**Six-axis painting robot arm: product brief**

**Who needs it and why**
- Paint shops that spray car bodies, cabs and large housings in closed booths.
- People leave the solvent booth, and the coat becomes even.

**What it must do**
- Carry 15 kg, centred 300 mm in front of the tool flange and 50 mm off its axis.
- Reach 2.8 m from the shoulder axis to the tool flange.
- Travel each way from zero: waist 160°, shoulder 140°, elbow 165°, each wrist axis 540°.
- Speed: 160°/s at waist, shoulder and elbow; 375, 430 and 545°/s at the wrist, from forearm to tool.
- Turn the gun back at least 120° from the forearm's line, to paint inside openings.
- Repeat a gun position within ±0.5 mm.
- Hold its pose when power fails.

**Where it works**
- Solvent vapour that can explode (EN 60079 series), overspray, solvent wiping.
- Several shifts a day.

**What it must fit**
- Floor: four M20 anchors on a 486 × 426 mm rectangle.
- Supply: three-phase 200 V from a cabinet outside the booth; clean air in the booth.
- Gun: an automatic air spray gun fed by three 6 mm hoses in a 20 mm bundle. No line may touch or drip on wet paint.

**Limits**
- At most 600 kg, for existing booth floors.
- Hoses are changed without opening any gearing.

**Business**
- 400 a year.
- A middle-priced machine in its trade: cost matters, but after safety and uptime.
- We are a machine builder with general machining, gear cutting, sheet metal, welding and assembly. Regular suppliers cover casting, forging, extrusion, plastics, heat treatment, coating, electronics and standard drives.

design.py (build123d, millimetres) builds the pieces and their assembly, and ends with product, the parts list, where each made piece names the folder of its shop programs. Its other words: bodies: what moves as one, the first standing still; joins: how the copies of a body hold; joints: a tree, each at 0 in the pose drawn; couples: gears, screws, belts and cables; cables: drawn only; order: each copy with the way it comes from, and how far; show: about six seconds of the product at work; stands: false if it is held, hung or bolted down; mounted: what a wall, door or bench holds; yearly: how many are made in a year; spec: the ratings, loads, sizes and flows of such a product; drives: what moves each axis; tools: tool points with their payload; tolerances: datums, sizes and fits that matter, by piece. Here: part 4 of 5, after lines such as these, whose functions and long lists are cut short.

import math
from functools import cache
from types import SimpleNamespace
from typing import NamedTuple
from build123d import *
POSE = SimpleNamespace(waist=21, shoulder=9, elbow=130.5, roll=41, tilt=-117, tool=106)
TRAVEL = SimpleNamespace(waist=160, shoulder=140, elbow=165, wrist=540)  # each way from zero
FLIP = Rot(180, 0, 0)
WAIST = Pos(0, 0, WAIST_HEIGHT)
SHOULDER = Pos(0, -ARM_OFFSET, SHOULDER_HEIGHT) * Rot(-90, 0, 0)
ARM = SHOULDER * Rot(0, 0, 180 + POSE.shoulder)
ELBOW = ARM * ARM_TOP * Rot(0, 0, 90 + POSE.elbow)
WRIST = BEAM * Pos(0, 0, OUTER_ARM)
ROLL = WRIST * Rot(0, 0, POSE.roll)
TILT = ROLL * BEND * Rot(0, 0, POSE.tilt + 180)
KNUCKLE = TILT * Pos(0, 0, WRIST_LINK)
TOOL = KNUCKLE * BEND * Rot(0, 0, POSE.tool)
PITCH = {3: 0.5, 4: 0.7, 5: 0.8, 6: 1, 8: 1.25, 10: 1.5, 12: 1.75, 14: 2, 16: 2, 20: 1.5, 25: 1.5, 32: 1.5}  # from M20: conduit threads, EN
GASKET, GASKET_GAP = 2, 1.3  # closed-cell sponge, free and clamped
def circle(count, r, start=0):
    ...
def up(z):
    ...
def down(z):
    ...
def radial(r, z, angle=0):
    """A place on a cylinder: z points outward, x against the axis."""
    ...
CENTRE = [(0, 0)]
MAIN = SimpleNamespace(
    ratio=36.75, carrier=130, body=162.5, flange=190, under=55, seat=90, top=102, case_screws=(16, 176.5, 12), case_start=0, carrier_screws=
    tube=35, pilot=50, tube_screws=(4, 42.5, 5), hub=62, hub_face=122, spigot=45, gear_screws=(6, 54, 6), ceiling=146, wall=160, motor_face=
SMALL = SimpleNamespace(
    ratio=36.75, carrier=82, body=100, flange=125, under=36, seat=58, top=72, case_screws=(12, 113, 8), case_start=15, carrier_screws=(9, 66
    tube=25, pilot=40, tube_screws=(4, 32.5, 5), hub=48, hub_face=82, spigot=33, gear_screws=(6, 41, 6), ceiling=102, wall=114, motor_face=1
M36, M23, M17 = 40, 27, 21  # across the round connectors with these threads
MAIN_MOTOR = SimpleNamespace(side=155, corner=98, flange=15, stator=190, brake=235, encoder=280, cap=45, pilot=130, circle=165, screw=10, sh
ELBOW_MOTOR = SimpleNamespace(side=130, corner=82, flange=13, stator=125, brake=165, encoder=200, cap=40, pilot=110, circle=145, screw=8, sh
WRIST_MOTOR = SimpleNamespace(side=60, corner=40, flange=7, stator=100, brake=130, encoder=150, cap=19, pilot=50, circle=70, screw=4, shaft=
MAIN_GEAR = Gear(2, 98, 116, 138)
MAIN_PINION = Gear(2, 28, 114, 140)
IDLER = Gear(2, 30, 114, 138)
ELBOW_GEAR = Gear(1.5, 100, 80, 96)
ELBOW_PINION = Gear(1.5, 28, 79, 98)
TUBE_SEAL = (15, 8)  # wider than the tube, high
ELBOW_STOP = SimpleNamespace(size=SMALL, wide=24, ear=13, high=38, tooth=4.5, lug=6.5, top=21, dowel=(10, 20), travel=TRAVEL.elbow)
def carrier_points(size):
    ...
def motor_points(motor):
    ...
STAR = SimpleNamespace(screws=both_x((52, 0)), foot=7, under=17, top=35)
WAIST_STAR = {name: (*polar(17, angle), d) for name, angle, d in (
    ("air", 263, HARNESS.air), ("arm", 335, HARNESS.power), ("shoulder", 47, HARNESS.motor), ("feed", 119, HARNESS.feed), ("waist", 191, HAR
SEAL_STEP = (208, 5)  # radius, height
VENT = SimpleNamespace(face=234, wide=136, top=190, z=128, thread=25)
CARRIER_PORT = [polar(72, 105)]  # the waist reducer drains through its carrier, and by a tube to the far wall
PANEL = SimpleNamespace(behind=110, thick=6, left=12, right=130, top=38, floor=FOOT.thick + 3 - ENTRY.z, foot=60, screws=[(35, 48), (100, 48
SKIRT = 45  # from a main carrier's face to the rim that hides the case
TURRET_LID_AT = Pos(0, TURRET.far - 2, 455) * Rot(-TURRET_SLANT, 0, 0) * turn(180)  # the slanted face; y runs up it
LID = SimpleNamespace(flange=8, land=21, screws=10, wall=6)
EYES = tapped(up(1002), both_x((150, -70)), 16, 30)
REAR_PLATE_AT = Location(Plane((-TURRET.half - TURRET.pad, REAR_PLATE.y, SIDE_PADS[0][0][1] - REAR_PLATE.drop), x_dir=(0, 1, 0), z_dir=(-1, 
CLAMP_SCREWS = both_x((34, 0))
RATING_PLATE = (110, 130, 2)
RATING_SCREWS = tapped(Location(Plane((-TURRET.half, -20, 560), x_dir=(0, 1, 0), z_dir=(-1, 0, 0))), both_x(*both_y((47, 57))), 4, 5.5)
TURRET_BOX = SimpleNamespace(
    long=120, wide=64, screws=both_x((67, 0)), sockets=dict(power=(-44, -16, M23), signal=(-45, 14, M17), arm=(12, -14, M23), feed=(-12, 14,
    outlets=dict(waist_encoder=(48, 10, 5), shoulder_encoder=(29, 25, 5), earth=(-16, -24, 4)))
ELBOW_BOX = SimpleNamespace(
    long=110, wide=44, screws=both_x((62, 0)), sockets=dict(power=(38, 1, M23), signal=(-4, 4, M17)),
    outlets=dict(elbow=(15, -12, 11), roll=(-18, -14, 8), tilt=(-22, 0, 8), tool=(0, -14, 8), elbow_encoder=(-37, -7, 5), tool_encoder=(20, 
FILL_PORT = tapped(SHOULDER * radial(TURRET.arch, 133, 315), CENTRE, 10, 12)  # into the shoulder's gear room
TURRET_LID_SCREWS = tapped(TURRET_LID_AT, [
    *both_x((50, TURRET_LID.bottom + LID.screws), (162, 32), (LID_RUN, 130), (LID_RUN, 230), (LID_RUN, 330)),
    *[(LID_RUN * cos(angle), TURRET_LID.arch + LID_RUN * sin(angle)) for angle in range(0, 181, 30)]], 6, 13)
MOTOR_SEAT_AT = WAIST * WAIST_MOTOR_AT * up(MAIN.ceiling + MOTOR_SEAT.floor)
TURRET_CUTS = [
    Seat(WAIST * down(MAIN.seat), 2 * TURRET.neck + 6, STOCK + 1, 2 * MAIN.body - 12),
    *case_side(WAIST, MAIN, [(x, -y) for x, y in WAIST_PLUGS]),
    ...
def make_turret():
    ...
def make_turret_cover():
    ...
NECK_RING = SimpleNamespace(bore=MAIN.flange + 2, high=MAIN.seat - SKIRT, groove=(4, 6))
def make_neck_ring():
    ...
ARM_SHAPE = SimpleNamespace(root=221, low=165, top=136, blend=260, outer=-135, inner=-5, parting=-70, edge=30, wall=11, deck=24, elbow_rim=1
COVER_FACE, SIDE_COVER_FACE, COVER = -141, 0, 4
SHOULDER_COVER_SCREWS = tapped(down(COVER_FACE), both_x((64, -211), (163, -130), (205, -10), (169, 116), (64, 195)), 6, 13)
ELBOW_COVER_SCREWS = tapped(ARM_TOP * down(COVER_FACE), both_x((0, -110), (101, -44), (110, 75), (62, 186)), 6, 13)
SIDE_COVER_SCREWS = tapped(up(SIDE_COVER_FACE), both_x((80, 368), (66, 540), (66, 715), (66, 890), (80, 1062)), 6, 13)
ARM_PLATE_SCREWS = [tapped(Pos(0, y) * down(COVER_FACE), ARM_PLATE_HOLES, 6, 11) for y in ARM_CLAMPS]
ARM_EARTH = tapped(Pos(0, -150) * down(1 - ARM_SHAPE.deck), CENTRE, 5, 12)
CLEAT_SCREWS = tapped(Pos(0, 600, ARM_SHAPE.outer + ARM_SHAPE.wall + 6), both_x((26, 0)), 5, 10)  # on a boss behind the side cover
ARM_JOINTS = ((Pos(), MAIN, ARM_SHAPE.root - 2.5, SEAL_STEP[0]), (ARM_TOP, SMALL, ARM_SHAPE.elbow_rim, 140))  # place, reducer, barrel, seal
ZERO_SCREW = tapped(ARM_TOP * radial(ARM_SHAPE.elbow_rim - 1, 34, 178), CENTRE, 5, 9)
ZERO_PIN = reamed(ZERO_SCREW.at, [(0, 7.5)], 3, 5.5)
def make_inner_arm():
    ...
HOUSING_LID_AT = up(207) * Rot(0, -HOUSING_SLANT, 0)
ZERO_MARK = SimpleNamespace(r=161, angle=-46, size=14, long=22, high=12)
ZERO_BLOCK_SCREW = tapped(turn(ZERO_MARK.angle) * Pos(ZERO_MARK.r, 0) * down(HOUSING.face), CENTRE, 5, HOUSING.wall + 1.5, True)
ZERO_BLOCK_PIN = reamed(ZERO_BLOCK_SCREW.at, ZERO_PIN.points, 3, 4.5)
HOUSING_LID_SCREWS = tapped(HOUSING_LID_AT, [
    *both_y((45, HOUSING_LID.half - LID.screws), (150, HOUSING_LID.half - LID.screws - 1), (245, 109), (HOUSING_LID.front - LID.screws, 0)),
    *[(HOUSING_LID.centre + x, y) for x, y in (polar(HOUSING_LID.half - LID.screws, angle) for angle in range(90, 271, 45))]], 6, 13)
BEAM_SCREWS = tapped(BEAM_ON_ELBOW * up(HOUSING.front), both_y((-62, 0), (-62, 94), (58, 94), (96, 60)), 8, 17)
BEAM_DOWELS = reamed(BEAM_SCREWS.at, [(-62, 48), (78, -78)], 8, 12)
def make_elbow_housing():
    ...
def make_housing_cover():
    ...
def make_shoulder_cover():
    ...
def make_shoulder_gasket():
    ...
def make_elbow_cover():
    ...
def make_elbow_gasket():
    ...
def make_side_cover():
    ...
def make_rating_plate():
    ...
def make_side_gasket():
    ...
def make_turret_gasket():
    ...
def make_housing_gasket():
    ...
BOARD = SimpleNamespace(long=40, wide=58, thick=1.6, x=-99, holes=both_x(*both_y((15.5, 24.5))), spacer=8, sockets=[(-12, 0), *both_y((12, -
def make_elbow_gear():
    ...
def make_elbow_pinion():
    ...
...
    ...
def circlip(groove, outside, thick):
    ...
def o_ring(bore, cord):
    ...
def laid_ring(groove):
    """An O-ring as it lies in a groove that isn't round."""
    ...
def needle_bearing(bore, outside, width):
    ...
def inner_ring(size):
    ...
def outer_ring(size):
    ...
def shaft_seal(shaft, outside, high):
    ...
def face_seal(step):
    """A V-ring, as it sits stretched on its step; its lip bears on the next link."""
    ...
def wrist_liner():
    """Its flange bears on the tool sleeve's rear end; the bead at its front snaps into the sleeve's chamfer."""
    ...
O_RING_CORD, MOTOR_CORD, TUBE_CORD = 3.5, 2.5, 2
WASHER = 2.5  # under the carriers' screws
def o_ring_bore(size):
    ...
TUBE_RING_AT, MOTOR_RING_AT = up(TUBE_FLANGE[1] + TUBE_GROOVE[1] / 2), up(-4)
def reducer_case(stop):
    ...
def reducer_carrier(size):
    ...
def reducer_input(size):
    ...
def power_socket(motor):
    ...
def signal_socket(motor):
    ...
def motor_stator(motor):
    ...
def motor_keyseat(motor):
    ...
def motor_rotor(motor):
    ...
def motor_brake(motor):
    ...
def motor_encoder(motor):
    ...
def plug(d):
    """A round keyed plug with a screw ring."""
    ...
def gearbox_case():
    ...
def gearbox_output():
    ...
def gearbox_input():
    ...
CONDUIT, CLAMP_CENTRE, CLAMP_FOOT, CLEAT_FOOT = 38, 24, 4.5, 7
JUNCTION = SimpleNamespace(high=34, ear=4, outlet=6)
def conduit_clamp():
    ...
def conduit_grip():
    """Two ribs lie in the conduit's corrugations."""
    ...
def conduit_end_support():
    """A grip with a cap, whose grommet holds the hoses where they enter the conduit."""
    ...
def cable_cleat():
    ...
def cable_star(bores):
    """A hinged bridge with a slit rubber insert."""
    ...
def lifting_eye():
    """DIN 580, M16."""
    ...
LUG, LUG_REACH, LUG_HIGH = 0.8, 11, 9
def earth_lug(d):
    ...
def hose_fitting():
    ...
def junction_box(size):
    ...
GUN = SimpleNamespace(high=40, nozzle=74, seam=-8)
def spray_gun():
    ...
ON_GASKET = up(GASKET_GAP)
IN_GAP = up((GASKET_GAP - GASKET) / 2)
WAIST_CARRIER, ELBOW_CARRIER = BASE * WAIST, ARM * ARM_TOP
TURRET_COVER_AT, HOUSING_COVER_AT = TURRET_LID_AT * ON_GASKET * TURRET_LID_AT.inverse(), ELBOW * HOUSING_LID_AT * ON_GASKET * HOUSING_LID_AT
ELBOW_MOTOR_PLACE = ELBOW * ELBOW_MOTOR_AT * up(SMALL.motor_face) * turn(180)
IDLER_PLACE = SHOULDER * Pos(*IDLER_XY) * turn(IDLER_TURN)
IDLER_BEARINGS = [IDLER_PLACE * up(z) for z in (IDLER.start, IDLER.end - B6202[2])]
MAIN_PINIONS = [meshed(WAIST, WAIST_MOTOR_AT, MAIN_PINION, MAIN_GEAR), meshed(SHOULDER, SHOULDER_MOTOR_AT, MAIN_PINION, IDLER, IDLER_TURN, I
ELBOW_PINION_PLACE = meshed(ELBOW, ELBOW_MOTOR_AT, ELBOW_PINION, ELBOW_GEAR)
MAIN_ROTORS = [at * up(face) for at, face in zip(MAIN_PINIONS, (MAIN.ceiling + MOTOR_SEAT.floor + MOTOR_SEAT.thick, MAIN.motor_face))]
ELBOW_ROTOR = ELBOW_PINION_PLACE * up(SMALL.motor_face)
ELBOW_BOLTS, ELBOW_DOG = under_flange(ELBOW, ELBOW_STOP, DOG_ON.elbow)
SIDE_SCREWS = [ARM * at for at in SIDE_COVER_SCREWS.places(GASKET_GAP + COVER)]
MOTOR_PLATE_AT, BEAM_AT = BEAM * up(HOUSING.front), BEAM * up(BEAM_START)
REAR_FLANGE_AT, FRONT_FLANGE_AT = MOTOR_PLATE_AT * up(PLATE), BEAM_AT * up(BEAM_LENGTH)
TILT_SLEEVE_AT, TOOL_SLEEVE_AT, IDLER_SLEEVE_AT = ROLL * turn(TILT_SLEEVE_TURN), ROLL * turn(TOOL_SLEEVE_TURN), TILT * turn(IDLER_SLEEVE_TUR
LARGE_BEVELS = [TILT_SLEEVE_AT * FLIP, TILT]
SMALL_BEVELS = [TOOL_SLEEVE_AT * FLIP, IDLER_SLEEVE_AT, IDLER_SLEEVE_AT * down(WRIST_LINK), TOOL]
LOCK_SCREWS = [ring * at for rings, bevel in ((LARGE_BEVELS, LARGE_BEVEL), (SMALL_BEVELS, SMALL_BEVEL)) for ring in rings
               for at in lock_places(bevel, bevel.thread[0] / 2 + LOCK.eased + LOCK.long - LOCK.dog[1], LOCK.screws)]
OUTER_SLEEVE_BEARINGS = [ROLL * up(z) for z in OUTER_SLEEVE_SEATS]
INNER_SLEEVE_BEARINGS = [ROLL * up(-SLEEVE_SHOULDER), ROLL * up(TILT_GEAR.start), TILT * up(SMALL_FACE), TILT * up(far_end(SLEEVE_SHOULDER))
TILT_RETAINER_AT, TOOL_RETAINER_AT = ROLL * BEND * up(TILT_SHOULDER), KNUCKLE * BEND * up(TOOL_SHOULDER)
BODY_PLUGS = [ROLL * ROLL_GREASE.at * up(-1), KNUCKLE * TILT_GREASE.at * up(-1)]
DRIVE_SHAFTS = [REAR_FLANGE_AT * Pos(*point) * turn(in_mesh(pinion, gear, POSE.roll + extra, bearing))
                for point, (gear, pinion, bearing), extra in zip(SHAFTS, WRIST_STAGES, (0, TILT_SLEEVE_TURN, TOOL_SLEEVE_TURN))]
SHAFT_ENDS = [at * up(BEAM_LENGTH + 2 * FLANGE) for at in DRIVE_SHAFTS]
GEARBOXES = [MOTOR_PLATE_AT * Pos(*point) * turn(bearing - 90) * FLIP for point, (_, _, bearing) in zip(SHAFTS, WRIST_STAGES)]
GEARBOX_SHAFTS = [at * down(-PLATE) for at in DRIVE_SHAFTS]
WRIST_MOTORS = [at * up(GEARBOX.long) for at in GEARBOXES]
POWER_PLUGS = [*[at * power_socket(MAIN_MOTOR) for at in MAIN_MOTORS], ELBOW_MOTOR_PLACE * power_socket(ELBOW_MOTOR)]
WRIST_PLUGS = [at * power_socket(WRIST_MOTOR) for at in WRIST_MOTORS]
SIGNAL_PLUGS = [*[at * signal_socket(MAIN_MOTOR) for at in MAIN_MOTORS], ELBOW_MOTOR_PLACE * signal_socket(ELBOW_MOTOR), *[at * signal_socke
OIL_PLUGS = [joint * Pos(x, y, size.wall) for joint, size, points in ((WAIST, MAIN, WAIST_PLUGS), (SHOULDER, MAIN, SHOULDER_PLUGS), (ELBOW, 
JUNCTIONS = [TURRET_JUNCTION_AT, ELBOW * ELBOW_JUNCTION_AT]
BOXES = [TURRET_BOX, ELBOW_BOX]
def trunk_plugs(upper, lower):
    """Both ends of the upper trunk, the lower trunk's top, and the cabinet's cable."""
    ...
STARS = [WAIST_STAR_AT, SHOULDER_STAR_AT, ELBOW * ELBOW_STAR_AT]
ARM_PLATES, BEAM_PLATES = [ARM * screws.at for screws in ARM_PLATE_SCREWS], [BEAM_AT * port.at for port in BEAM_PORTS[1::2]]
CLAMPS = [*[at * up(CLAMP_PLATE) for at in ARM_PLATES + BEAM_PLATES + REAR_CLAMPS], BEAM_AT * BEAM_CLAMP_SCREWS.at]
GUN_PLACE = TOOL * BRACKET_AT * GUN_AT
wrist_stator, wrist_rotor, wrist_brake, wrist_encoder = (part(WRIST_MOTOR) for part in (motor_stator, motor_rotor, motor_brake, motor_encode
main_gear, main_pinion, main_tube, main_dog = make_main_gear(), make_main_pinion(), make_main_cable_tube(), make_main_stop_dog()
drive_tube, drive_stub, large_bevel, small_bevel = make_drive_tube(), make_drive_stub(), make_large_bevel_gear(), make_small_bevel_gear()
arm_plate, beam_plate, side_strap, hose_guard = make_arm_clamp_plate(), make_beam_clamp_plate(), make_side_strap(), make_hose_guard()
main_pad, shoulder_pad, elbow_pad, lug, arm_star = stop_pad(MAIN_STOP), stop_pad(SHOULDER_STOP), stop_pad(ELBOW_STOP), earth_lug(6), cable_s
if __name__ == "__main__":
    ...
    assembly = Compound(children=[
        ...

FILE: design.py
        *[at * motor_keyseat(MAIN_MOTOR).at * parallel_key(*MAIN_MOTOR.key) for at in MAIN_ROTORS],  # Main key
        *[at * main_pinion for at in MAIN_PINIONS],  # Main pinion
        *[at * radial(MAIN_MOTOR.shaft / 2 + 8, MAIN_PINION.end + 12, 180) * set_screw(6, 8) for at in MAIN_PINIONS],  # Pinion set screw

        make_turret(),  # Turret-1
        WAIST * up(SKIRT) * make_neck_ring(),  # Neck ring-1
        *[at * cap_screw(6, 50) for at in NECK_SCREWS.places(NECK_RING.high - 7)],  # Neck screw
        MOTOR_SEAT_AT * make_waist_motor_seat(),  # Waist motor seat-1
        MOTOR_SEAT_AT * up(MOTOR_SEAT_GROOVE.depth - TUBE_CORD / 2) * o_ring(100, TUBE_CORD),  # Motor seat O-ring-1
        *[MOTOR_SEAT_AT * at * button_screw(8, 20) for at in MOTOR_SEAT_HOLES.places(-MOTOR_SEAT_HOLES.counterbore[1])],  # Motor seat screw
        IDLER_PLACE * make_idler_gear(),  # Idler gear-1
        IDLER_PLACE * make_idler_axle(),  # Idler axle-1
        *[at * inner_ring(B6202) for at in IDLER_BEARINGS],  # Idler bearing inner ring
        *[at * outer_ring(B6202) for at in IDLER_BEARINGS],  # Idler bearing outer ring
        IDLER_PLACE * down(AXLE_END) * washer(8.4, 21, 4),  # Idler washer-1
        IDLER_PLACE * down(AXLE_END - 4) * button_screw(8, 55),  # Idler screw-1
        *[at * screw_plug(10) for at in [*OIL_PLUGS, FILL_PORT.at]],  # Oil plug
        *[at * lifting_eye() for at in EYES.places()],  # Lifting eye
        JUNCTIONS[0] * junction_box(TURRET_BOX),  # Junction box-1
        JUNCTIONS[1] * junction_box(ELBOW_BOX),  # Elbow junction box-1
        *[at * Pos(x, y, JUNCTION.ear) * cap_screw(5, 12) for at, box in zip(JUNCTIONS, BOXES) for x, y in box.screws],  # Junction screw
        RATING_SCREWS.at * make_rating_plate(),  # Rating plate-1
        *[at * button_screw(4, 6) for at in RATING_SCREWS.places(RATING_PLATE[2])],  # Rating plate screw
        *[at * plug(M23) for at in POWER_PLUGS],  # Power plug
        *[at * plug(M23) for at in trunk_plugs("power", "arm")],  # Trunk power plug
        *[at * plug(M17) for at in trunk_plugs("signal", "feed")],  # Trunk signal plug
        *[at * plug(WRIST_MOTOR.plug) for at in WRIST_PLUGS],  # Small power plug
        *[at * plug(10) for at in SIGNAL_PLUGS],  # Signal plug
        TURRET_LID_AT * IN_GAP * make_turret_gasket(),  # Turret gasket-1
        TURRET_COVER_AT * make_turret_cover(),  # Turret cover-1
        *[at * button_screw(6, 20) for at in TURRET_LID_SCREWS.places(GASKET_GAP + LID.flange)],  # Turret cover screw

        ARM * make_inner_arm(),  # Inner arm-1
        ARM * SHOULDER_COVER_SCREWS.at * IN_GAP * make_shoulder_gasket(),  # Shoulder gasket-1
        ARM * SHOULDER_COVER_SCREWS.at * ON_GASKET * make_shoulder_cover(),  # Shoulder cover-1
        ARM * ELBOW_COVER_SCREWS.at * IN_GAP * make_elbow_gasket(),  # Elbow gasket-1
        ARM * ELBOW_COVER_SCREWS.at * ON_GASKET * make_elbow_cover(),  # Elbow cover-1
        ARM * SIDE_COVER_SCREWS.at * IN_GAP * make_side_gasket(),  # Side gasket-1
        ARM * SIDE_COVER_SCREWS.at * ON_GASKET * make_side_cover(),  # Side cover-1
        *[at * button_screw(6, 16) for at in [ARM * at for screws in (SHOULDER_COVER_SCREWS, ELBOW_COVER_SCREWS) for at in screws.places(GASKET_GAP + COVER)] + SIDE_SCREWS[2:-2]],  # Arm cover screw
        *[ARM * Pos(0, SIDE_COVER_SCREWS.points[k][1], SIDE_COVER_FACE + GASKET_GAP + COVER) * side_strap for k in (0, -1)],  # Side strap
        *[at * up(COVER) * button_screw(6, 20) for at in SIDE_SCREWS[:2] + SIDE_SCREWS[-2:]],  # Strap screw
        ARM * CLEAT_SCREWS.at * cable_cleat(),  # Cable clamp-1
        *[ARM * at * cap_screw(5, 16) for at in CLEAT_SCREWS.places(CLEAT_FOOT)],  # Cable clamp screw
        STARS[0] * cable_star(WAIST_STAR),  # Waist cable star-1
        *[at * arm_star for at in STARS[1:]],  # Cable star
        *[at * Pos(x, y, STAR.foot) * cap_screw(5, 16) for at in STARS for x, y in STAR.screws],  # Star screw
        ARM * ARM_EARTH.at * earth_lug(5),  # Arm earth lug-1
        ARM * ARM_EARTH.at * up(LUG) * washer(5.3, 10, LUG),  # Arm earth lock washer-1
        ARM * ARM_EARTH.at * up(2 * LUG) * cap_screw(5, 10),  # Arm earth screw-1
        ARM * ZERO_SCREW.at * make_zero_plate(),  # Zero plate-1
        ARM * ZERO_SCREW.at * up(ZERO_PLATE[2]) * button_screw(5, 12),  # Zero plate screw-1
        ARM * ZERO_PIN.places(-5)[0] * pin(3, 10),  # Zero plate pin-1
        ELBOW_CARRIER * up(SMALL.rim - SEAL_STEP[1]) * face_seal(ARM_JOINTS[1][3]),  # Elbow lip seal-1

        ELBOW * reducer_case(ELBOW_STOP),  # Elbow reducer case-1
        ELBOW_CARRIER * reducer_carrier(SMALL),  # Elbow reducer carrier-1
        ELBOW * reducer_input(SMALL),  # Elbow reducer input-1
        ELBOW * up(SMALL.seat + 5.85) * o_ring(o_ring_bore(SMALL), O_RING_CORD),  # Elbow O-ring-1
        ELBOW * make_elbow_gear(),  # Elbow gear-1
        ELBOW_CARRIER * make_elbow_cable_tube(),  # Elbow cable tube-1
        ELBOW * down(SMALL.ceiling + TUBE_SEAL[1]) * shaft_seal(50, 65, 8),  # Elbow tube seal-1
        *[at * cap_screw(8, 40) for at in ELBOW_BOLTS],  # Elbow case screw
        ELBOW_DOG * make_elbow_stop_dog(),  # Elbow stop dog-1
        *[ELBOW_DOG * at * cap_screw(8, 45) for at in dog_holes(ELBOW_STOP).places(-8)],  # Elbow dog screw
        ELBOW_DOG * up(-ELBOW_STOP.dowel[1] / 2) * pin(*ELBOW_STOP.dowel),  # Elbow dog dowel-1
        *[ELBOW_CARRIER * Pos(x, y) * down(-ARM_SHAPE.deck) * washer(13, 24, WASHER) for x, y in carrier_points(SMALL)],  # Elbow carrier washer
        ELBOW_CARRIER * TUBE_RING_AT * o_ring(2 * SMALL.tube, TUBE_CORD),  # Elbow tube O-ring-1
        ELBOW_MOTOR_PLACE * MOTOR_RING_AT * o_ring(ELBOW_MOTOR.pilot - 2 * MOTOR_CORD, MOTOR_CORD),  # Elbow motor O-ring-1
        *[ELBOW_CARRIER * Pos(x, y) * down(-ARM_SHAPE.deck - WASHER) * cap_screw(12, 45) for x, y in carrier_points(SMALL)],  # Elbow carrier screw
        ELBOW_MOTOR_PLACE * motor_stator(ELBOW_MOTOR),  # Elbow motor stator-1
        ELBOW_ROTOR * motor_rotor(ELBOW_MOTOR),  # Elbow motor rotor-1
        ELBOW_MOTOR_PLACE * motor_brake(ELBOW_MOTOR),  # Elbow motor brake-1
        ELBOW_MOTOR_PLACE * motor_encoder(ELBOW_MOTOR),  # Elbow motor encoder-1
        *[ELBOW_MOTOR_PLACE * Pos(x, y, ELBOW_MOTOR.flange) * cap_screw(8, 25) for x, y in motor_points(ELBOW_MOTOR)],  # Elbow motor screw
        ELBOW_ROTOR * motor_keyseat(ELBOW_MOTOR).at * parallel_key(*ELBOW_MOTOR.key),  # Elbow key-1
        ELBOW_PINION_PLACE * make_elbow_pinion(),  # Elbow pinion-1
        ELBOW_PINION_PLACE * radial(ELBOW_MOTOR.shaft / 2 + 8, ELBOW_PINION.end + 12, 180) * set_screw(6, 8),  # Pinion set screw-3
        ELBOW * make_elbow_housing(),  # Elbow housing-1
        ELBOW * ZERO_BLOCK_SCREW.at * make_zero_block(),  # Zero block-1
        ELBOW * ZERO_BLOCK_SCREW.at * up(ZERO_MARK.high) * button_screw(5, 20),  # Zero block screw-1
        ELBOW * ZERO_BLOCK_PIN.places(-4)[0] * pin(3, 16),  # Zero block pin-1
        ELBOW * HOUSING_LID_AT * IN_GAP * make_housing_gasket(),  # Housing gasket-1
        HOUSING_COVER_AT * make_housing_cover(),  # Housing cover-1
        *[ELBOW * at * button_screw(6, 20) for at in HOUSING_LID_SCREWS.places(GASKET_GAP + LID.flange)],  # Housing cover screw

        MOTOR_PLATE_AT * make_motor_plate(),  # Motor plate-1
        MOTOR_PLATE_AT * PLATE_GROOVE.at * laid_ring(PLATE_GROOVE),  # Motor plate O-ring-1
        *[at * gearbox_case() for at in GEARBOXES],  # Wrist gearbox case
        *[at * gearbox_output() for at in GEARBOX_SHAFTS],  # Wrist gearbox output
        *[at * gearbox_input() for at in GEARBOXES],  # Wrist gearbox input
        *[MOTOR_PLATE_AT * at * cap_screw(5, 16) for at in GEARBOX_HEADS.places(-8)],  # Gearbox screw
        *[at * wrist_stator for at in WRIST_MOTORS],  # Wrist motor stator
        *[at * wrist_rotor for at in WRIST_MOTORS],  # Wrist motor rotor
        *[at * wrist_brake for at in WRIST_MOTORS],  # Wrist motor brake
        *[at * wrist_encoder for at in WRIST_MOTORS],  # Wrist motor encoder
        *[at * Pos(x, y, WRIST_MOTOR.flange) * cap_screw(4, 16) for at in WRIST_MOTORS for x, y in motor_points(WRIST_MOTOR)],  # Wrist motor screw
        *[at * motor_keyseat(WRIST_MOTOR).at * parallel_key(*WRIST_MOTOR.key) for at in WRIST_MOTORS],  # Wrist motor key
        REAR_FLANGE_AT * make_rear_flange(),  # Rear flange-1
        BEAM_AT * make_beam(),  # Beam-1
        FRONT_FLANGE_AT * make_front_flange(),  # Front flange-1
        WRIST * up(SLEEVE_END) * shaft_seal(*SLEEVE_SEAL),  # Sleeve seal-1
        *[ELBOW * at * cap_screw(8, 45) for at in BEAM_SCREWS.places(PLATE + FLANGE)],  # Beam screw
        *[ELBOW * at * pin(8, 40) for at in BEAM_DOWELS.places(-11)],  # Beam dowel
        *[BEAM_AT * at * button_screw(5, 8) for port in BEAM_PORTS[::2] for at in port.places()],  # Blanking screw
        *[at * drive_stub for at in DRIVE_SHAFTS],  # Drive stub
        *[at * circlip(14.3, 19, 1) for at in DRIVE_SHAFTS],  # Stub circlip
        *[at * up(B6202[2]) * drive_tube for at in DRIVE_SHAFTS],  # Drive tube
        *[at * inner_ring(B6202) for at in DRIVE_SHAFTS + [end * up(-B6202[2]) for end in SHAFT_ENDS]],  # Shaft bearing inner ring
        *[at * outer_ring(B6202) for at in DRIVE_SHAFTS + [end * up(-B6202[2]) for end in SHAFT_ENDS]],  # Shaft bearing outer ring
        SHAFT_ENDS[0] * make_roll_pinion(),  # Roll pinion-1
        SHAFT_ENDS[1] * make_tilt_pinion(),  # Tilt pinion-1
        SHAFT_ENDS[2] * make_tool_pinion(),  # Tool pinion-1

        WRIST * make_wrist_gear_case(),  # Wrist gear case-1

        WRIST * CASE_GROOVE.at * laid_ring(CASE_GROOVE),  # Gear case O-ring-1
        *[WRIST * Pos(x, y, GEAR_CASE.rear + NOSE_START) * needle_bearing(*NOSE_BEARING) for x, y in SHAFTS],  # Nose bearing
        *[WRIST * at * cap_screw(6, 25) for at in WRIST_SCREWS.places(FLANGE)],  # Wrist screw
        *[WRIST * at * pin(6, 20) for at in WRIST_DOWELS.places(-9)],  # Wrist dowel
        WRIST * GREASE_PORT.at * screw_plug(8),  # Grease plug-1
        WRIST * up(ROLL_SEAT) * inner_ring(ROLL_BEARING),  # Roll bearing inner ring-1
        WRIST * up(ROLL_SEAT) * outer_ring(ROLL_BEARING),  # Roll bearing outer ring-1
        WRIST * make_front_ring(),  # Front ring-1
        WRIST * down(FRONT_FACE - SEAL_LIP) * shaft_seal(*ROLL_SEAL),  # Roll seal-1
        ROLL * make_roll_seal_track(),  # Roll seal track-1
        *[WRIST * at * sunk_screw(4, 14) for at in FRONT_RING_HOLES.places()],  # Front ring screw
        ROLL * make_roll_hub(),  # Roll hub-1
        ROLL * make_roll_gear(),  # Roll gear-1
        *[ROLL * at * cap_screw(5, 100) for at in ROLL_GEAR_HOLES.places()],  # Hub screw
        ROLL * make_roll_body(),  # Roll body-1
        *[at * inner_ring(OUTER_SLEEVE_BEARING) for at in OUTER_SLEEVE_BEARINGS],  # Outer sleeve bearing inner ring
        *[at * outer_ring(OUTER_SLEEVE_BEARING) for at in OUTER_SLEEVE_BEARINGS],  # Outer sleeve bearing outer ring
        *[at * inner_ring(INNER_SLEEVE_BEARING) for at in INNER_SLEEVE_BEARINGS],  # Inner sleeve bearing inner ring
        *[at * outer_ring(INNER_SLEEVE_BEARING) for at in INNER_SLEEVE_BEARINGS],  # Inner sleeve bearing outer ring
        TILT_SLEEVE_AT * make_tilt_sleeve(),  # Tilt sleeve-1
        TILT_SLEEVE_AT * make_tilt_gear(),  # Tilt gear-1
        TOOL_SLEEVE_AT * make_tool_sleeve(),  # Tool sleeve-1
        TOOL_SLEEVE_AT * make_tool_gear(),  # Tool gear-1
        *[TILT_SLEEVE_AT * seat.at * parallel_key(*TILT_KEY) for seat in TILT_KEYSEATS],  # Tilt key
        *[TOOL_SLEEVE_AT * seat.at * parallel_key(*TOOL_KEY) for seat in TOOL_KEYSEATS],  # Tool key
        TOOL_SLEEVE_AT * up(TOOL_GEAR.start) * circlip(57, 68, 2),  # Sleeve circlip-1
        TOOL_SLEEVE_AT * wrist_liner(),  # Wrist liner-1
        *[at * large_bevel for at in LARGE_BEVELS],  # Large bevel gear
        *[at * small_bevel for at in SMALL_BEVELS],  # Small bevel gear
        *[at * lock_screw() for at in LOCK_SCREWS],  # Bevel lock screw
        *[at * up(LARGE_BEVEL.lip) * washer(*BEARING_SHIM) for at in LARGE_BEVELS],  # Bearing shim
        *[at * up(LARGE_BEVEL.back) * washer(2 * LARGE_BEVEL.journal + 0.1, LARGE_BEVEL.shim, SHIM) for at in LARGE_BEVELS],  # Large bevel shim
        *[at * up(SMALL_BEVEL.back) * washer(2 * SMALL_BEVEL.journal + 0.1, SMALL_BEVEL.shim, SHIM) for at in SMALL_BEVELS],  # Small bevel shim
        *[at * hose_guard for at in (ROLL, KNUCKLE)],  # Hose guard
        *[at * leg * up(GUARD.ring) * o_ring(2 * GUARD.groove[0], TUBE_CORD) for at in (ROLL, KNUCKLE) for leg in GUARD_LEGS],  # Guard O-ring
        *[at * set_screw(8, 8) for at in BODY_PLUGS],  # Body grease plug
        TILT * make_tilt_seal_track(),  # Tilt seal track-1
        TILT * up(LARGE_FACE) * inner_ring(TILT_BEARING),  # Tilt bearing inner ring-1
        TILT * up(LARGE_FACE) * outer_ring(TILT_BEARING),  # Tilt bearing outer ring-1
        TILT_RETAINER_AT * make_tilt_retainer(),  # Tilt retainer-1
        TILT_RETAINER_AT * down(RETAINER - SEAL_LIP) * shaft_seal(*TILT_SEAL),  # Tilt seal-1
        KNUCKLE * make_tilt_body(),  # Tilt body-1
        IDLER_SLEEVE_AT * make_idler_sleeve(),  # Idler sleeve-1
        TOOL * up(SMALL_FACE) * inner_ring(TOOL_BEARING),  # Tool bearing inner ring-1
        TOOL * up(SMALL_FACE) * outer_ring(TOOL_BEARING),  # Tool bearing outer ring-1
        TOOL_RETAINER_AT * make_tool_retainer(),  # Tool retainer-1
        TOOL_RETAINER_AT * down(RETAINER - SEAL_LIP) * shaft_seal(*TOOL_SEAL),  # Tool seal-1
        *[TOOL_RETAINER_AT * at * sunk_screw(4, 12) for at in TOOL_RETAINER_HOLES.places()],  # Tool retainer screw
        TOOL * make_tool_flange(),  # Tool flange-1

        TOOL * make_extension_adapter(),  # Extension adapter-1
        TOOL * TOOL_DOWEL.places(-6)[0] * pin(6, 14),  # Tool dowel-1
        *[TOOL * at * cap_screw(6, 18) for at in ADAPTER_HOLES[0].places()],  # Tool screw
        TOOL * make_extension_tube(),  # Extension tube-1
        TOOL * make_tool_collar(),  # Tool collar-1
        *[TOOL * hole.at * set_screw(4, 6) for hole in COLLAR_SCREWS],  # Collar set screw
        TOOL * make_end_cap(),  # End cap-1
        *[TOOL * hole.at * sunk_screw(4, 14) for hole in EXTENSION_HOLES],  # End cap screw
        TOOL * BRACKET_AT * make_gun_bracket(),  # Gun bracket-1
        *[TOOL * at * cap_screw(5, 35) for at in END_CAP_HOLES.places()],  # Bracket screw
        *[TOOL * BRACKET_AT * at * hose_fitting() for at in HOSE_PORTS.places()],  # Hose fitting
        *[GUN_PLACE * Pos(knee.X, knee.Y, PORT_RING[1] / 2 - PORT_SEAT[1]) * o_ring(*PORT_RING) for knee in KNEES],  # Gun O-ring
        GUN_PLACE * spray_gun(),  # Spray gun-1
        *[GUN_PLACE * Pos(x, y, GUN.high - 8) * cap_screw(5, 40) for x, y in GUN_SCREWS.points],  # Gun screw

        *[at * arm_plate for at in ARM_PLATES],  # Arm clamp plate
        *[ARM * at * button_screw(6, 14) for screws in ARM_PLATE_SCREWS for at in screws.places(CLAMP_PLATE)],  # Arm plate screw
        *[at * beam_plate for at in BEAM_PLATES],  # Beam clamp plate
        *[BEAM_AT * at * button_screw(5, 12) for port in BEAM_PORTS[1::2] for at in port.places(CLAMP_PLATE)],  # Beam plate screw
        REAR_PLATE_AT * make_turret_clamp_plate(),  # Turret clamp plate-1
        *[REAR_PLATE_AT * at * button_screw(6, 14) for at in REAR_PLATE_SCREWS.places()],  # Turret plate screw
        *[at * conduit_clamp() for at in CLAMPS[:3]],  # Conduit clamp
        CLAMPS[3] * conduit_grip(),  # Conduit grip-1
        *[at * conduit_end_support() for at in CLAMPS[4:]],  # Conduit end support
        *[at * Pos(x, y, CLAMP_FOOT) * cap_screw(5, 10) for at in CLAMPS for x, y in CLAMP_SCREWS],  # Clamp screw
    ])


# ---------------------------------------------------------------- Parts list
def spot(at, x=0, y=0, z=0):
    return [round(v, 3) for v in (at * Pos(x, y, z)).position]


def planned(name):
    threads = [{"male": t.male, "d": t.d, "pitch": t.pitch, "from": spot(t.at, z=t.mouth), "to": spot(t.at, z=t.end)} for t in THREADS.get(name, ())]
    return {"threads": threads} if threads else {}


def made(material, finish, *names):
    return {name: {"folder": name.lower().replace(" ", "_"), "material": material, "finish": finish, **planned(name)} for name in names}


def standard(size, *names):
    return {name: {"bought": size} for name in names}


def stainless(size, *names):
    return {name: {"bought": size, "finish": "stainless steel"} for name in names}


def bought(name, finish, material, grams, threads=()):
    return {"bought": name, "finish": finish, "material": material, "grams": grams, **({"threads": list(threads)} if threads else {})}


def female(points, d, start, end, pitch=None):
    return [{"male": False, "d": d, "pitch": pitch or PITCH[d], "from": [x, y, start], "to": [x, y, end]} for x, y in points]


def male(d, length, pitch=None):
    return [{"male": True, "d": d, "pitch": pitch or PITCH[d], "from": [0, 0, 0], "to": [0, 0, -length]}]


def reducer_parts(prefix, name, size, grams):
    threads = {
        "case": [],
        "carrier": female(carrier_points(size), size.carrier_screws[2], 0, 24) + female(circle(*size.tube_screws[:2]), 5, TUBE_FLANGE[1], TUBE_FLANGE[1] + 10) + female(CARRIER_PORT * (size is MAIN), 10, 0, 12),
        "input": female(circle(*size.gear_screws[:2]), 6, size.hub_face, size.top + 1)}
    return {f"{prefix} reducer {part}": bought(name, "steel", "steel", mass, threads[part]) for part, mass in zip(threads, grams)}


def motor_parts(prefix, name, motor, grams):
    parts = {
        "stator": ("black paint", female([tuple(power_socket(motor).position)[:2]], motor.plug - 4, motor.stator, motor.stator - 6, 1)),
        "rotor": ("steel", []),
        "brake": ("black paint", []),
        "encoder": ("#c0281e paint", female([tuple(signal_socket(motor).position)[:2]], 8, motor.brake + 7, motor.brake + 2, 1))}
    return {f"{prefix} motor {part}": bought(name, finish, "steel", mass, threads) for (part, (finish, threads)), mass in zip(parts.items(), grams)}


def bearing_parts(prefix, name, grams):
    return {f"{prefix} bearing {ring} ring": bought(name, "steel", "bearing steel 100Cr6", grams / 2) for ring in ("inner", "outer")}


def rubber(name, grams):
    return bought(name, "black rubber", "rubber FKM", grams)


def break_out(name, box, grams):
    sockets = [thread for x, y, d in box.sockets.values() for thread in female([(x, y)], d - 4, JUNCTION.high + JUNCTION.outlet, JUNCTION.high, 1)]
    return bought(name, "grey plastic", "PA6-GF30 V0", grams, sockets)


def base_socket(prefix, name, d, grams):
    outside = {"male": True, "d": d, "pitch": 1, "from": [0, 0, PANEL.nose], "to": [0, 0, -2]}
    return {f"Base {prefix} socket": bought(name, "nickel", "brass", grams, [outside, *female(CENTRE, d - 4, PANEL.nose, PANEL.nose - 6, 1)]),
            f"{prefix.title()} socket ring": bought(f"knurled panel ring M{d} x 1, sold with its socket", "nickel", "brass", round(0.4 * d), female(CENTRE, d, 0, 4, 1))}


GEARBOX_NAME = "planetary gearbox size 60, 16:1, 44 N m, hollow output splined to JIS D 2001, 14 x 26 x 0.5"
# Screws go in with an anaerobic compound, which locks them and seals the tapped holes that run through a wall; those of the drives and stops are class 12.9
# (the idler's 10.9). Cover screws are tightened onto their spacers. The wrist gearboxes' faces and the clamping rings' spigots go in with flange sealant.
# 42CrMo4 bar and tube are bought quenched and tempered.
PIECES = {
    **made("cast iron", "#46525a paint", "Pedestal"),
    **made("aluminium A356", "aluminium", "Turret", "Turret cover", "Neck ring", "Inner arm", "Elbow housing", "Housing cover", "Roll body", "Tilt body"),  # but for the covers and the ring, the foundry treats them to T6
    **made("aluminium 5052-H32", "aluminium", "Shoulder cover", "Elbow cover", "Side cover", "Side strap", "Rating plate", "Zero plate", "Zero block"),
    **made("aluminium 6063-T6", "aluminium", "Beam"),
    **made("aluminium 6061-T6", "aluminium", "Waist motor seat", "Motor plate", "Rear flange", "Front flange", "Wrist gear case", "Front ring", "Roll hub", "Tool retainer",
           "Main cable tube", "Elbow cable tube", "Extension adapter", "Extension tube", "Tool collar", "End cap", "Gun bracket"),
    **made("case-hardening steel 16MnCr5", "steel", "Main gear", "Main pinion", "Idler gear", "Elbow gear", "Elbow pinion", "Roll pinion", "Tilt pinion", "Tool pinion",
           "Roll gear", "Tilt gear", "Tool gear", "Large bevel gear", "Small bevel gear"),
    **made("alloy steel 42CrMo4", "steel", "Idler axle", "Drive stub", "Drive tube", "Tilt sleeve", "Tool sleeve", "Idler sleeve"),
    **made("stainless steel 420", "stainless steel", "Roll seal track", "Tilt seal track"),
    **made("PA12", "white plastic", "Hose guard"),
    **made("alloy steel 42CrMo4", "zinc steel", "Main stop dog", "Elbow stop dog"),
    **made("mild steel S235", "zinc steel", "Bottom plate", "Entry plate", "Socket bracket", "Turret clamp plate", "Arm clamp plate", "Beam clamp plate"),
    **made("stainless steel 303", "stainless steel", "Tool flange", "Tilt retainer"),
    **made("foam", "black rubber", "Bottom gasket", "Entry gasket", "Turret gasket", "Shoulder gasket", "Elbow gasket", "Side gasket", "Housing gasket"),  # closed-cell FKM sponge
    **made("FR4", "green", "Interlock board"),
    **reducer_parts("Main", "hollow cycloidal reducer, size 320, 36.75:1, 3136 N m, with angular contact main bearings", MAIN, (29000, 37000, 4000)),
    **reducer_parts("Elbow", "hollow cycloidal reducer, size 100, 36.75:1, 980 N m, with angular contact main bearings", SMALL, (8800, 9500, 1200)),
    **motor_parts("Main", "AC servo motor 200 V 4.5 kW, 30 N m, 4000 rpm, with 35 N m brake, thermal protector and safety-rated absolute encoder", MAIN_MOTOR, (15500, 6500, 4000, 500)),
    **motor_parts("Elbow", "AC servo motor 200 V 2 kW, 10 N m, 4000 rpm, with 12 N m brake, thermal protector and safety-rated absolute encoder", ELBOW_MOTOR, (6600, 2900, 2200, 300)),
    **motor_parts("Wrist", "AC servo motor 200 V 600 W, 1.9 N m, 6000 rpm, with 2 N m brake, thermal protector and absolute encoder", WRIST_MOTOR, (1150, 500, 500, 50)),
    "Wrist gearbox case": bought(GEARBOX_NAME, "#2a4a9c paint", "steel", 900, female(GEARBOX.screws, 5, 0, 10) + female(motor_points(WRIST_MOTOR), 4, GEARBOX.long, GEARBOX.long - 11)),
    "Wrist gearbox output": bought(GEARBOX_NAME, "steel", "steel", 130),
    "Wrist gearbox input": bought(GEARBOX_NAME, "steel", "steel", 130),
    **standard("BEARING 6202", "Idler bearing inner ring", "Idler bearing outer ring", "Shaft bearing inner ring", "Shaft bearing outer ring"),
    **bearing_parts("Roll", "crossed roller bearing SX011824, 120 x 150 x 16", 800),
    **bearing_parts("Tilt", "crossed roller bearing SX011818, 90 x 115 x 13", 400),
    **bearing_parts("Tool", "crossed roller bearing RB6013, 60 x 90 x 13", 300),
    **bearing_parts("Outer sleeve", "thin-section ball bearing 6816, 80 x 100 x 10", 150),
    **bearing_parts("Inner sleeve", "thin-section ball bearing 6812, 60 x 78 x 10", 110),
    "Nose bearing": bought("needle roller bearing NK 12/16, 12 x 19 x 16", "steel", "bearing steel 100Cr6", 16),
    "Main lip seal": rubber("V-ring lip seal FKM for 416 shaft, 385 free", 70),
    "Elbow lip seal": rubber("V-ring lip seal FKM for 280 shaft, 255 free", 48),
    "Main tube seal": rubber("rotary shaft seal FKM 70 x 85 x 8", 20),
    "Elbow tube seal": rubber("rotary shaft seal FKM 50 x 65 x 8", 14),
    "Sleeve seal": rubber("rotary shaft seal FKM 60 x 70 x 7", 10),
    "Roll seal": rubber("rotary shaft seal FKM 130 x 140 x 5", 14),
    "Tilt seal": rubber("rotary shaft seal FKM 100 x 108 x 4", 8),
    "Tool seal": rubber("rotary shaft seal FKM 70 x 78 x 4", 6),
    "Stop buffer": bought("polyurethane buffer segment 26 x 37 x 22, 70 Shore D", "black rubber", "TPU", 25),
    "Shoulder stop buffer": bought("polyurethane buffer segment 26 x 37 x 77, 70 Shore D", "black rubber", "TPU", 89),
    "Elbow stop buffer": bought("polyurethane buffer segment 24 x 24 x 6, 70 Shore D", "black rubber", "TPU", 4),
    "Motor plate O-ring": rubber("O-ring FKM 224 x 2", 4),
    "Gear case O-ring": rubber("O-ring FKM 180 x 2", 3.3),
    "Guard O-ring": rubber("O-ring FKM 50 x 2", 1),
    "Gun O-ring": rubber("O-ring FFKM 5 x 1.5", 0.1),
    "Cover spacer": bought("shim ring DIN 988 6 x 12 x 1.3", "stainless steel", "stainless steel 304", 0.85),
    "Large bevel shim": bought("shim ring 90 x 97 x 0.5, from a set graded by 0.02", "steel", "spring steel", 4),
    "Small bevel shim": bought("shim ring 60 x 66 x 0.5, from a set graded by 0.02", "steel", "spring steel", 2.3),
    "Bearing shim": bought("slit shim ring 75 x 86 x 0.48, from a set graded by 0.02", "steel", "spring steel", 5.4),
    **standard("ORING 319x3.5", "Main O-ring"),
    **standard("ORING 194x3.5", "Elbow O-ring"),
    **standard("ORING 125x2.5", "Main motor O-ring"),
    **standard("ORING 105x2.5", "Elbow motor O-ring"),
    **standard("ORING 100x2", "Motor seat O-ring"),
    **standard("ORING 70x2", "Main tube O-ring"),
    **standard("ORING 50x2", "Elbow tube O-ring"),
    **standard("ISO7089 M14", "Main carrier washer"),
    **standard("ISO7089 M12", "Elbow carrier washer"),
    "Anchor bolt": bought("hexagon head concrete anchor M20", "zinc steel", "steel", 150),
    **standard("ISO7089 M20", "Anchor washer"),
    **stainless("ISO7380 M4x6", "Rating plate screw"),
    **stainless("ISO7380 M5x8", "Blanking screw"),
    **stainless("ISO7380 M5x12", "Beam plate screw", "Zero plate screw"),
    **stainless("ISO7380 M5x20", "Zero block screw"),
    **stainless("ISO7380 M6x14", "Arm plate screw", "Turret plate screw"),
    **stainless("ISO7380 M6x16", "Bottom screw", "Arm cover screw"),
    **stainless("ISO7380 M6x20", "Entry screw", "Turret cover screw", "Housing cover screw", "Strap screw", "Socket bracket screw"),
    **standard("ISO7380 M8x20", "Motor seat screw"),
    **standard("ISO7380 M8x55", "Idler screw"),
    **standard("ISO10642 M4x12", "Tool retainer screw"),
    **standard("ISO10642 M4x14", "Front ring screw"),
    **stainless("ISO10642 M4x14", "End cap screw"),
    **standard("ISO4762 M3x6", "Board screw"),
    **standard("ISO4762 M4x16", "Wrist motor screw"),
    **standard("ISO4762 M5x10", "Clamp screw", "Arm earth screw"),
    **standard("ISO4762 M5x12", "Junction screw"),
    **standard("ISO4762 M5x16", "Tube screw", "Gearbox screw", "Cable clamp screw", "Star screw"),
    **standard("ISO4762 M5x35", "Bracket screw"),
    **stainless("ISO4762 M5x40", "Gun screw"),
    **standard("ISO4762 M5x100", "Hub screw"),
    **standard("ISO4762 M6x12", "Earth screw"),
    **standard("ISO4762 M6x16", "Gear screw"),
    **standard("ISO4762 M6x18", "Tool screw"),
    **stainless("ISO4762 M6x25", "Wrist screw"),
    **standard("ISO4762 M6x50", "Neck screw"),
    **standard("ISO4762 M8x25", "Elbow motor screw"),
    **standard("ISO4762 M8x40", "Elbow case screw"),
    **stainless("ISO4762 M8x45", "Beam screw"),
    **standard("ISO4762 M8x45", "Elbow dog screw"),
    **standard("ISO4762 M10x30", "Main motor screw"),
    **standard("ISO4762 M12x45", "Elbow carrier screw"),
    **standard("ISO4762 M12x60", "Main case screw"),
    **standard("ISO4762 M12x65", "Main dog screw"),
    **standard("ISO4762 M14x45", "Main carrier screw"),
    **stainless("ISO4026 M4x6", "Collar set screw"),
    **standard("ISO4026 M6x8", "Pinion set screw"),
    **stainless("ISO4026 M8x8", "Body grease plug"),
    **standard("ISO4026 M10x10", "Carrier plug"),
    "Bevel lock screw": bought("dog-point set screw ISO 4028 M4 x 8, 45H, with thread lock", "blackened steel", "steel", 0.5, male(LOCK.thread, LOCK.long - LOCK.dog[1])),
    **standard("ISO2338 3x10", "Zero plate pin"),
    **standard("ISO2338 3x16", "Zero block pin"),
    **standard("ISO2338 6x14", "Tool dowel"),
    **standard("ISO2338 6x20", "Wrist dowel"),
    **standard("ISO2338 8x40", "Beam dowel"),
    **standard("ISO2338 10x24", "Carrier dowel"),
    "Main dog dowel": bought("hardened dowel pin ISO 8734 16 x 30", "steel", "bearing steel 100Cr6", 47),
    "Elbow dog dowel": bought("hardened dowel pin ISO 8734 10 x 20", "steel", "bearing steel 100Cr6", 12),
    "Main key": bought("parallel key DIN 6885 A 10 x 8 x 45", "steel", "steel C45", 27),
    "Elbow key": bought("parallel key DIN 6885 A 8 x 7 x 40", "steel", "steel C45", 17),
    "Wrist motor key": bought("parallel key DIN 6885 A 5 x 5 x 20", "steel", "steel C45", 4),
    "Tilt key": bought("parallel key DIN 6885 A 5 x 5 x 25", "steel", "steel C45", 4.7),
    "Tool key": bought("parallel key DIN 6885 A 4 x 4 x 14", "steel", "steel C45", 1.6),
    "Stub circlip": {**bought("circlip DIN 471 15 x 1", "blackened steel", "spring steel", 0.8), "flexible": True},
    "Sleeve circlip": {**bought("circlip DIN 471 60 x 2", "blackened steel", "spring steel", 13), "flexible": True},
    "Idler washer": bought("thick washer DIN 7349 8.4", "zinc steel", "steel", 9),
    "Oil plug": bought("collar screw plug M10 x 1.5 with sealing coat", "zinc steel", "steel", 8, male(10, 8)),
    "Grease plug": bought("collar screw plug M8 x 1.25 with sealing coat", "zinc steel", "steel", 5, male(8, 8)),
    "Lifting eye": bought("lifting eyebolt DIN 580 M16", "zinc steel", "steel", 280, male(16, 27)),
    "Earth lug": bought("angled ring lug M6, 6 mm2", "nickel", "copper", 3),
    "Arm earth lug": bought("angled ring lug M5, 4 mm2", "nickel", "copper", 2),
    "Earth lock washer": bought("serrated lock washer DIN 6798 A 6.4", "zinc steel", "spring steel", 0.4),
    "Arm earth lock washer": bought("serrated lock washer DIN 6798 A 5.3", "zinc steel", "spring steel", 0.3),
    "Main power gland": bought("Ex cable gland M32", "nickel", "brass", 95, male(32, 9)),
    "Power gland": bought("Ex cable gland M25", "nickel", "brass", 60, male(25, 9)),
    "Signal gland": bought("Ex cable gland M20", "nickel", "brass", 45, male(20, 9)),
    "Loop gland": bought("Ex cable gland M10", "nickel", "brass", 14, male(10, 9)),
    "Purge regulator": bought("in-line air regulator with purge bypass, M20 bulkhead", "aluminium", "aluminium", 190, male(20, 10)),
    "Pressure switch": bought("differential pressure switch 500 Pa, gold contacts, simple apparatus for Ex ia, M10 bulkhead", "black plastic", "PA6", 40, male(10, 9)),
    "Flow switch": bought("purge air flow switch, sealed reed contact, simple apparatus for Ex ia, M20", "brass", "brass", 220, male(20, 12)),
    "Relief vent": bought("purge relief vent M25", "black plastic", "PA6", 150, male(VENT.thread, 24) + female(CENTRE, 20, -24, -8)),
    "Test port": bought("capped pressure test coupling M10", "blackened steel", "steel", 30, male(10, 9)),
    "Drain coupling": bought("capped drain coupling M10 with a tail for 8 mm tube", "blackened steel", "steel", 34, male(10, 11)),
    "Drain nipple": bought("push-in fitting M10 for 8 mm tube", "nickel", "brass", 18, male(10, 8)),
    "Hose fitting": bought("round push-in fitting M5 for 6 mm hose, with inside hexagon", "stainless steel", "stainless steel 316", 7, male(5, 4)),
    "Board spacer": bought("hexagon spacer M3 x 8, male-female", "nickel", "brass", 1.6, male(3, 4) + female(CENTRE, 3, BOARD.spacer, 2)),
    "Junction box": break_out("potted harness break-out with two M23 and two M17 sockets, each keyed differently, 630 V, 20 A a core", TURRET_BOX, 420),
    "Elbow junction box": break_out("potted harness break-out with an M23 and an M17 keyed socket, 630 V, 20 A a core", ELBOW_BOX, 270),
    **base_socket("main", "keyed panel socket M36 with cable clamp, 8 poles of 35 A and 4 of 7 A, 630 V", M36, 230),
    **base_socket("arm", "keyed hybrid panel socket M23 with cable clamp, 4 poles of 20 A and 20 of 7 A, 300 V", M23, 100),
    **base_socket("signal", "keyed signal panel socket M17 with cable clamp, 17 poles", M17, 50),
    "Main power plug": bought("keyed power and brake plug M36, 8 poles of 35 A and 4 of 7 A, 630 V", "nickel", "brass", 280, male(36, 5, 1)),
    "Power plug": bought("keyed power and brake plug M23, 6 poles, 630 V 30 A", "nickel", "brass", 110, male(23, 5, 1)),
    "Small power plug": bought("keyed power and brake plug M17, 7 poles, 630 V 14 A", "nickel", "brass", 55, male(17, 5, 1)),
    "Trunk power plug": bought("keyed hybrid plug M23, 4 poles of 20 A and 20 of 7 A, 300 V", "nickel", "brass", 110, male(23, 5, 1)),
    "Trunk signal plug": bought("keyed signal plug M17, 17 poles", "nickel", "brass", 55, male(17, 5, 1)),
    "Signal plug": bought("keyed signal plug M8, 6 poles", "nickel", "brass", 8, male(8, 4, 1)),
    "Wrist liner": bought("PTFE tube 52 x 1, one end flanged, one beaded", "white plastic", "PTFE", 57),
    "Conduit clamp": bought("hinged conduit support for 38 mm corrugated conduit", "black plastic", "PA6", 55),
    "Conduit grip": bought("hinged conduit support for 38 mm corrugated conduit, with locking ribs", "black plastic", "PA6", 56),
    "Conduit end support": bought("hinged end support for 38 mm corrugated conduit, with locking ribs and a cap with a 20 mm membrane grommet", "black plastic", "PA6", 72),
    "Cable clamp": bought("hinged clamp for three lines, 17, 10 and 10 mm", "black plastic", "PA6", 24),
    "Waist cable star": bought("hinged strain relief with a cable star for five lines, 10 to 17 mm", "black plastic", "PA6", 65),
    "Cable star": bought("hinged strain relief with a cable star for four lines, 4 to 17 mm", "black plastic", "PA6", 52),
    "Spray gun": bought("automatic air spray gun, manifold mounted", "stainless steel", "stainless steel 303", 750),
}


# ---------------------------------------------------------------- Bodies and joints
def some(name, first, last=None):
    """Copies first to last of a piece; with one number, so many from the first."""
    return [f"{name}-{k}" for k in (range(first, last + 1) if last else range(1, first + 1))]


def nth(k, *names):
    return [f"{name}-{k}" for name in names]


def one(*names):
    return nth(1, *names)


def each(count, *names):
    return [copy for name in names for copy in some(name, count)]


def motor_case(prefix):
    return [f"{prefix} motor {part}" for part in ("stator", "brake", "encoder")]


def rings(name, k=1):
    return nth(k, f"{name} bearing inner ring", f"{name} bearing outer ring")


def way(at):
    return [round(v, 6) for v in Plane(at).z_dir]


WRIST_AXES = ("roll", "tilt", "tool")
BODIES = {
    "pedestal": one("Pedestal"),
    "turret": [
        *one("Turret", "Neck ring", "Turret cover", "Turret gasket", "Idler axle", "Idler washer", "Idler screw", "Junction box", "Trunk power plug", "Trunk signal plug", "Rating plate"),
        *some("Rating plate screw", 4), *some("Cover spacer", 17, 33), "Oil plug-7",
        *each(2, "Main reducer case", "Main O-ring", "Main tube seal", "Main stop dog", "Main dog dowel", "Main motor O-ring", "Idler bearing inner ring", "Lifting eye", "Junction screw", "Power plug", "Signal plug", *motor_case("Main")),
        *some("Main case screw", 28), *some("Main dog screw", 4), *each(8, "Main motor screw", "Neck screw"), *some("Oil plug", 4), *some("Turret cover screw", 17),
        *one("Waist motor seat", "Motor seat O-ring", "Waist cable star", "Cable star", "Turret clamp plate"), *each(4, "Motor seat screw", "Star screw"), *nth(3, "Trunk power plug", "Trunk signal plug"),
        *each(2, "Conduit end support", "Turret plate screw"), *some("Clamp screw", 9, 12)],
    "inner arm": [
        *one("Inner arm", "Shoulder cover", "Shoulder gasket", "Elbow cover", "Elbow gasket", "Side cover", "Side gasket", "Zero plate", "Zero plate screw", "Elbow lip seal", "Elbow reducer carrier", "Elbow cable tube"),
        *one("Elbow tube O-ring", "Arm earth lug", "Arm earth lock washer", "Arm earth screw"), "Main tube O-ring-2", *some("Main carrier washer", 13, 24), *some("Elbow carrier washer", 9),
        *nth(2, "Main reducer carrier", "Main cable tube", "Main lip seal"), *some("Main carrier screw", 13, 24), *some("Elbow carrier screw", 9), *some("Carrier dowel", 2, 3),
        *some("Tube screw", 5, 12), *some("Shoulder stop buffer", 2), *some("Arm cover screw", 23), *some("Cover spacer", 34, 60), *one("Zero plate pin", "Carrier plug"),
        "Cable clamp-1", *each(2, "Arm clamp plate", "Conduit clamp", "Cable clamp screw", "Elbow stop buffer", "Side strap"), *each(4, "Strap screw", "Arm plate screw", "Clamp screw")],
    "outer arm": [
        *one("Elbow housing", "Zero block", "Zero block screw", "Housing cover", "Housing gasket", "Elbow reducer case", "Elbow O-ring", "Elbow tube seal", "Elbow stop dog", "Elbow dog dowel", "Zero block pin", *motor_case("Elbow"),
             "Elbow motor O-ring", "Motor plate", "Rear flange", "Beam", "Front flange", "Sleeve seal", "Wrist gear case", "Grease plug", "Roll bearing outer ring", "Front ring", "Roll seal"),
        *one("Motor plate O-ring", "Gear case O-ring"), *some("Nose bearing", 3), *some("Cover spacer", 61, 72), *nth(2, "Trunk power plug", "Trunk signal plug"),
        *some("Elbow case screw", 10), *some("Elbow dog screw", 2), *each(4, "Elbow motor screw", "Blanking screw", "Beam plate screw"), *each(12, "Housing cover screw", "Gearbox screw", "Wrist motor screw"),
        *each(3, "Wrist gearbox case", "Small power plug", *motor_case("Wrist")), *some("Beam screw", 7), *each(2, "Beam dowel", "Wrist dowel", "Beam clamp plate"),
        *each(6, "Shaft bearing outer ring", "Wrist screw"), *some("Front ring screw", 16), *some("Oil plug", 5, 6), "Elbow junction box-1", *some("Junction screw", 3, 4),
        "Power plug-3", *some("Signal plug", 3, 6), "Conduit clamp-3", "Conduit grip-1", "Conduit end support-3", *some("Clamp screw", 5, 8), *some("Clamp screw", 13, 14),
        "Cable star-2", *some("Star screw", 5, 6)],
    "roll body": [*one("Roll body", "Roll hub", "Roll gear", "Roll bearing inner ring", "Tilt bearing outer ring", "Tilt retainer", "Tilt seal", "Roll seal track", "Hose guard", "Body grease plug"),
                  *some("Hub screw", 8), *some("Outer sleeve bearing outer ring", 2), *some("Guard O-ring", 2)],
    "tilt body": [*one("Tilt body", "Tilt bearing inner ring", "Tool bearing outer ring", "Tool retainer", "Tool seal", "Tilt seal track"), *nth(2, "Large bevel gear", "Large bevel shim", "Hose guard", "Body grease plug"),
                  *some("Bevel lock screw", 5, 8), "Bearing shim-2", *some("Inner sleeve bearing outer ring", 3, 4), *some("Tool retainer screw", 12), *some("Guard O-ring", 3, 4)],
    "gun": [*one("Tool flange", "Tool bearing inner ring", "Extension adapter", "Tool dowel", "Extension tube", "Tool collar", "End cap", "Gun bracket", "Spray gun"), *nth(4, "Small bevel gear", "Small bevel shim"),
            *some("Bevel lock screw", 21, 24), *some("Tool screw", 6), *each(3, "Collar set screw", "End cap screw", "Hose fitting", "Gun O-ring"), *some("Bracket screw", 2), *some("Gun screw", 4)],
    "waist input": [*one("Main reducer input", "Main gear"), *some("Gear screw", 6)],
    "shoulder input": [*nth(2, "Main reducer input", "Main gear"), *some("Gear screw", 7, 12)],
    "elbow input": [*one("Elbow reducer input", "Elbow gear"), *some("Gear screw", 13, 18)],
    "waist rotor": one("Main motor rotor", "Main key", "Main pinion", "Pinion set screw"),
    "shoulder rotor": nth(2, "Main motor rotor", "Main key", "Main pinion", "Pinion set screw"),
    "elbow rotor": [*one("Elbow motor rotor", "Elbow key", "Elbow pinion"), "Pinion set screw-3"],
    "shoulder idler": ["Idler gear-1", *some("Idler bearing outer ring", 2)],
    **{f"{axis} shaft": [f"{axis.title()} pinion-1", *nth(k, "Drive tube", "Drive stub", "Stub circlip", "Wrist gearbox output", "Shaft bearing inner ring"),
                         f"Shaft bearing inner ring-{k + 3}"] for k, axis in enumerate(WRIST_AXES, 1)},
    **{f"{axis} rotor": nth(k, "Wrist motor rotor", "Wrist motor key", "Wrist gearbox input") for k, axis in enumerate(WRIST_AXES, 1)},

    "tilt sleeve": [*one("Tilt sleeve", "Tilt gear", "Large bevel gear", "Large bevel shim"), *some("Tilt key", 2), *some("Bevel lock screw", 4), "Bearing shim-1", *each(2, "Outer sleeve bearing inner ring", "Inner sleeve bearing outer ring")],
    "tool sleeve": [*one("Tool sleeve", "Tool gear", "Sleeve circlip", "Wrist liner", "Small bevel gear", "Small bevel shim"), *some("Tool key", 4), *some("Bevel lock screw", 9, 12), *some("Inner sleeve bearing inner ring", 2)],
    "bevel idler": ["Idler sleeve-1", *some("Small bevel gear", 2, 3), *some("Small bevel shim", 2, 3), *some("Bevel lock screw", 13, 20), *some("Inner sleeve bearing inner ring", 3, 4)],
}


def hinge(name, on, moves, at, travel=None, pose=0):
    return {"name": name, "type": "hinge", "on": on, "moves": moves, "at": spot(at), "axis": way(at), **({"range": [-travel - pose, travel - pose]} if travel else {})}


def spindle(name, on, at):
    return hinge(name, on, name, at)


JOINTS = [
    hinge("waist", "pedestal", "turret", WAIST, TRAVEL.waist, POSE.waist),
    hinge("shoulder", "turret", "inner arm", SHOULDER, TRAVEL.shoulder, POSE.shoulder),
    hinge("elbow", "inner arm", "outer arm", ELBOW, TRAVEL.elbow, POSE.elbow),
    hinge("roll", "outer arm", "roll body", ROLL, TRAVEL.wrist, POSE.roll + 90),
    hinge("tilt", "roll body", "tilt body", TILT, TRAVEL.wrist, POSE.tilt),
    hinge("tool", "tilt body", "gun", TOOL, TRAVEL.wrist, POSE.tool),
    spindle("waist input", "turret", WAIST), spindle("waist rotor", "turret", MAIN_ROTORS[0]),
    spindle("shoulder input", "turret", SHOULDER), spindle("shoulder idler", "turret", IDLER_BEARINGS[0]), spindle("shoulder rotor", "turret", MAIN_ROTORS[1]),
    spindle("elbow input", "outer arm", ELBOW), spindle("elbow rotor", "outer arm", ELBOW_ROTOR),
    *[spindle(f"{axis} shaft", "outer arm", at) for axis, at in zip(WRIST_AXES, DRIVE_SHAFTS)],
    *[spindle(f"{axis} rotor", "outer arm", at * FLIP) for axis, at in zip(WRIST_AXES, WRIST_MOTORS)],
    spindle("tilt sleeve", "roll body", ROLL), spindle("tool sleeve", "tilt sleeve", ROLL), spindle("bevel idler", "tilt body", TILT),
]


def geared(follows, drive, ratio, follower, driver, **more):
    return {"follows": follows, "drive": drive, "ratio": ratio, "between": [follower, driver], **more}


COUPLES = [
    geared("waist input", "waist", MAIN.ratio, "Main reducer input-1", "Main reducer carrier-1", unit=True),
    geared("waist rotor", "waist input", -MAIN_GEAR.teeth / MAIN_PINION.teeth, "Main pinion-1", "Main gear-1"),
    geared("shoulder input", "shoulder", -MAIN.ratio, "Main reducer input-2", "Main reducer carrier-2", unit=True),
    geared("shoulder idler", "shoulder input", -MAIN_GEAR.teeth / IDLER.teeth, "Idler gear-1", "Main gear-2"),
    geared("shoulder rotor", "shoulder idler", -IDLER.teeth / MAIN_PINION.teeth, "Main pinion-2", "Idler gear-1"),
    geared("elbow input", "elbow", SMALL.ratio, "Elbow reducer input-1", "Elbow reducer carrier-1", unit=True),
    geared("elbow rotor", "elbow input", -ELBOW_GEAR.teeth / ELBOW_PINION.teeth, "Elbow pinion-1", "Elbow gear-1"),
    geared("roll shaft", "roll", -ROLL_GEAR.teeth / ROLL_PINION.teeth, "Roll pinion-1", "Roll gear-1"),
    geared("tilt sleeve", "tilt", 1, "Large bevel gear-1", "Large bevel gear-2"),
    geared("bevel idler", "tool", 1, "Small bevel gear-3", "Small bevel gear-4"),
    geared("tool sleeve", "bevel idler", 1, "Small bevel gear-1", "Small bevel gear-2"),
    # The wrist is a differential: the tilt shaft truly follows roll + tilt, and the tool shaft roll + tilt + tool. Only the last term is listed
    geared("tilt shaft", "tilt sleeve", -TILT_GEAR.teeth / TILT_PINION.teeth, "Tilt pinion-1", "Tilt gear-1"),
    geared("tool shaft", "tool sleeve", -TOOL_GEAR.teeth / TOOL_PINION.teeth, "Tool pinion-1", "Tool gear-1"),
    *[geared(f"{axis} rotor", f"{axis} shaft", GEARBOX.ratio, *nth(k, "Wrist gearbox input", "Wrist gearbox output"), unit=True) for k, axis in enumerate(WRIST_AXES, 1)],
]


def drive(joint, prefix, k, rated, peak, speed, **more):
    return {"joint": joint, "by": nth(k, f"{prefix} motor stator", f"{prefix} motor rotor"), "rated": rated, "peak": peak, "speed": speed, "brake": True, **more}


def joined(kind, into, *copies):
    return [[copy, into, kind] for copy in copies]
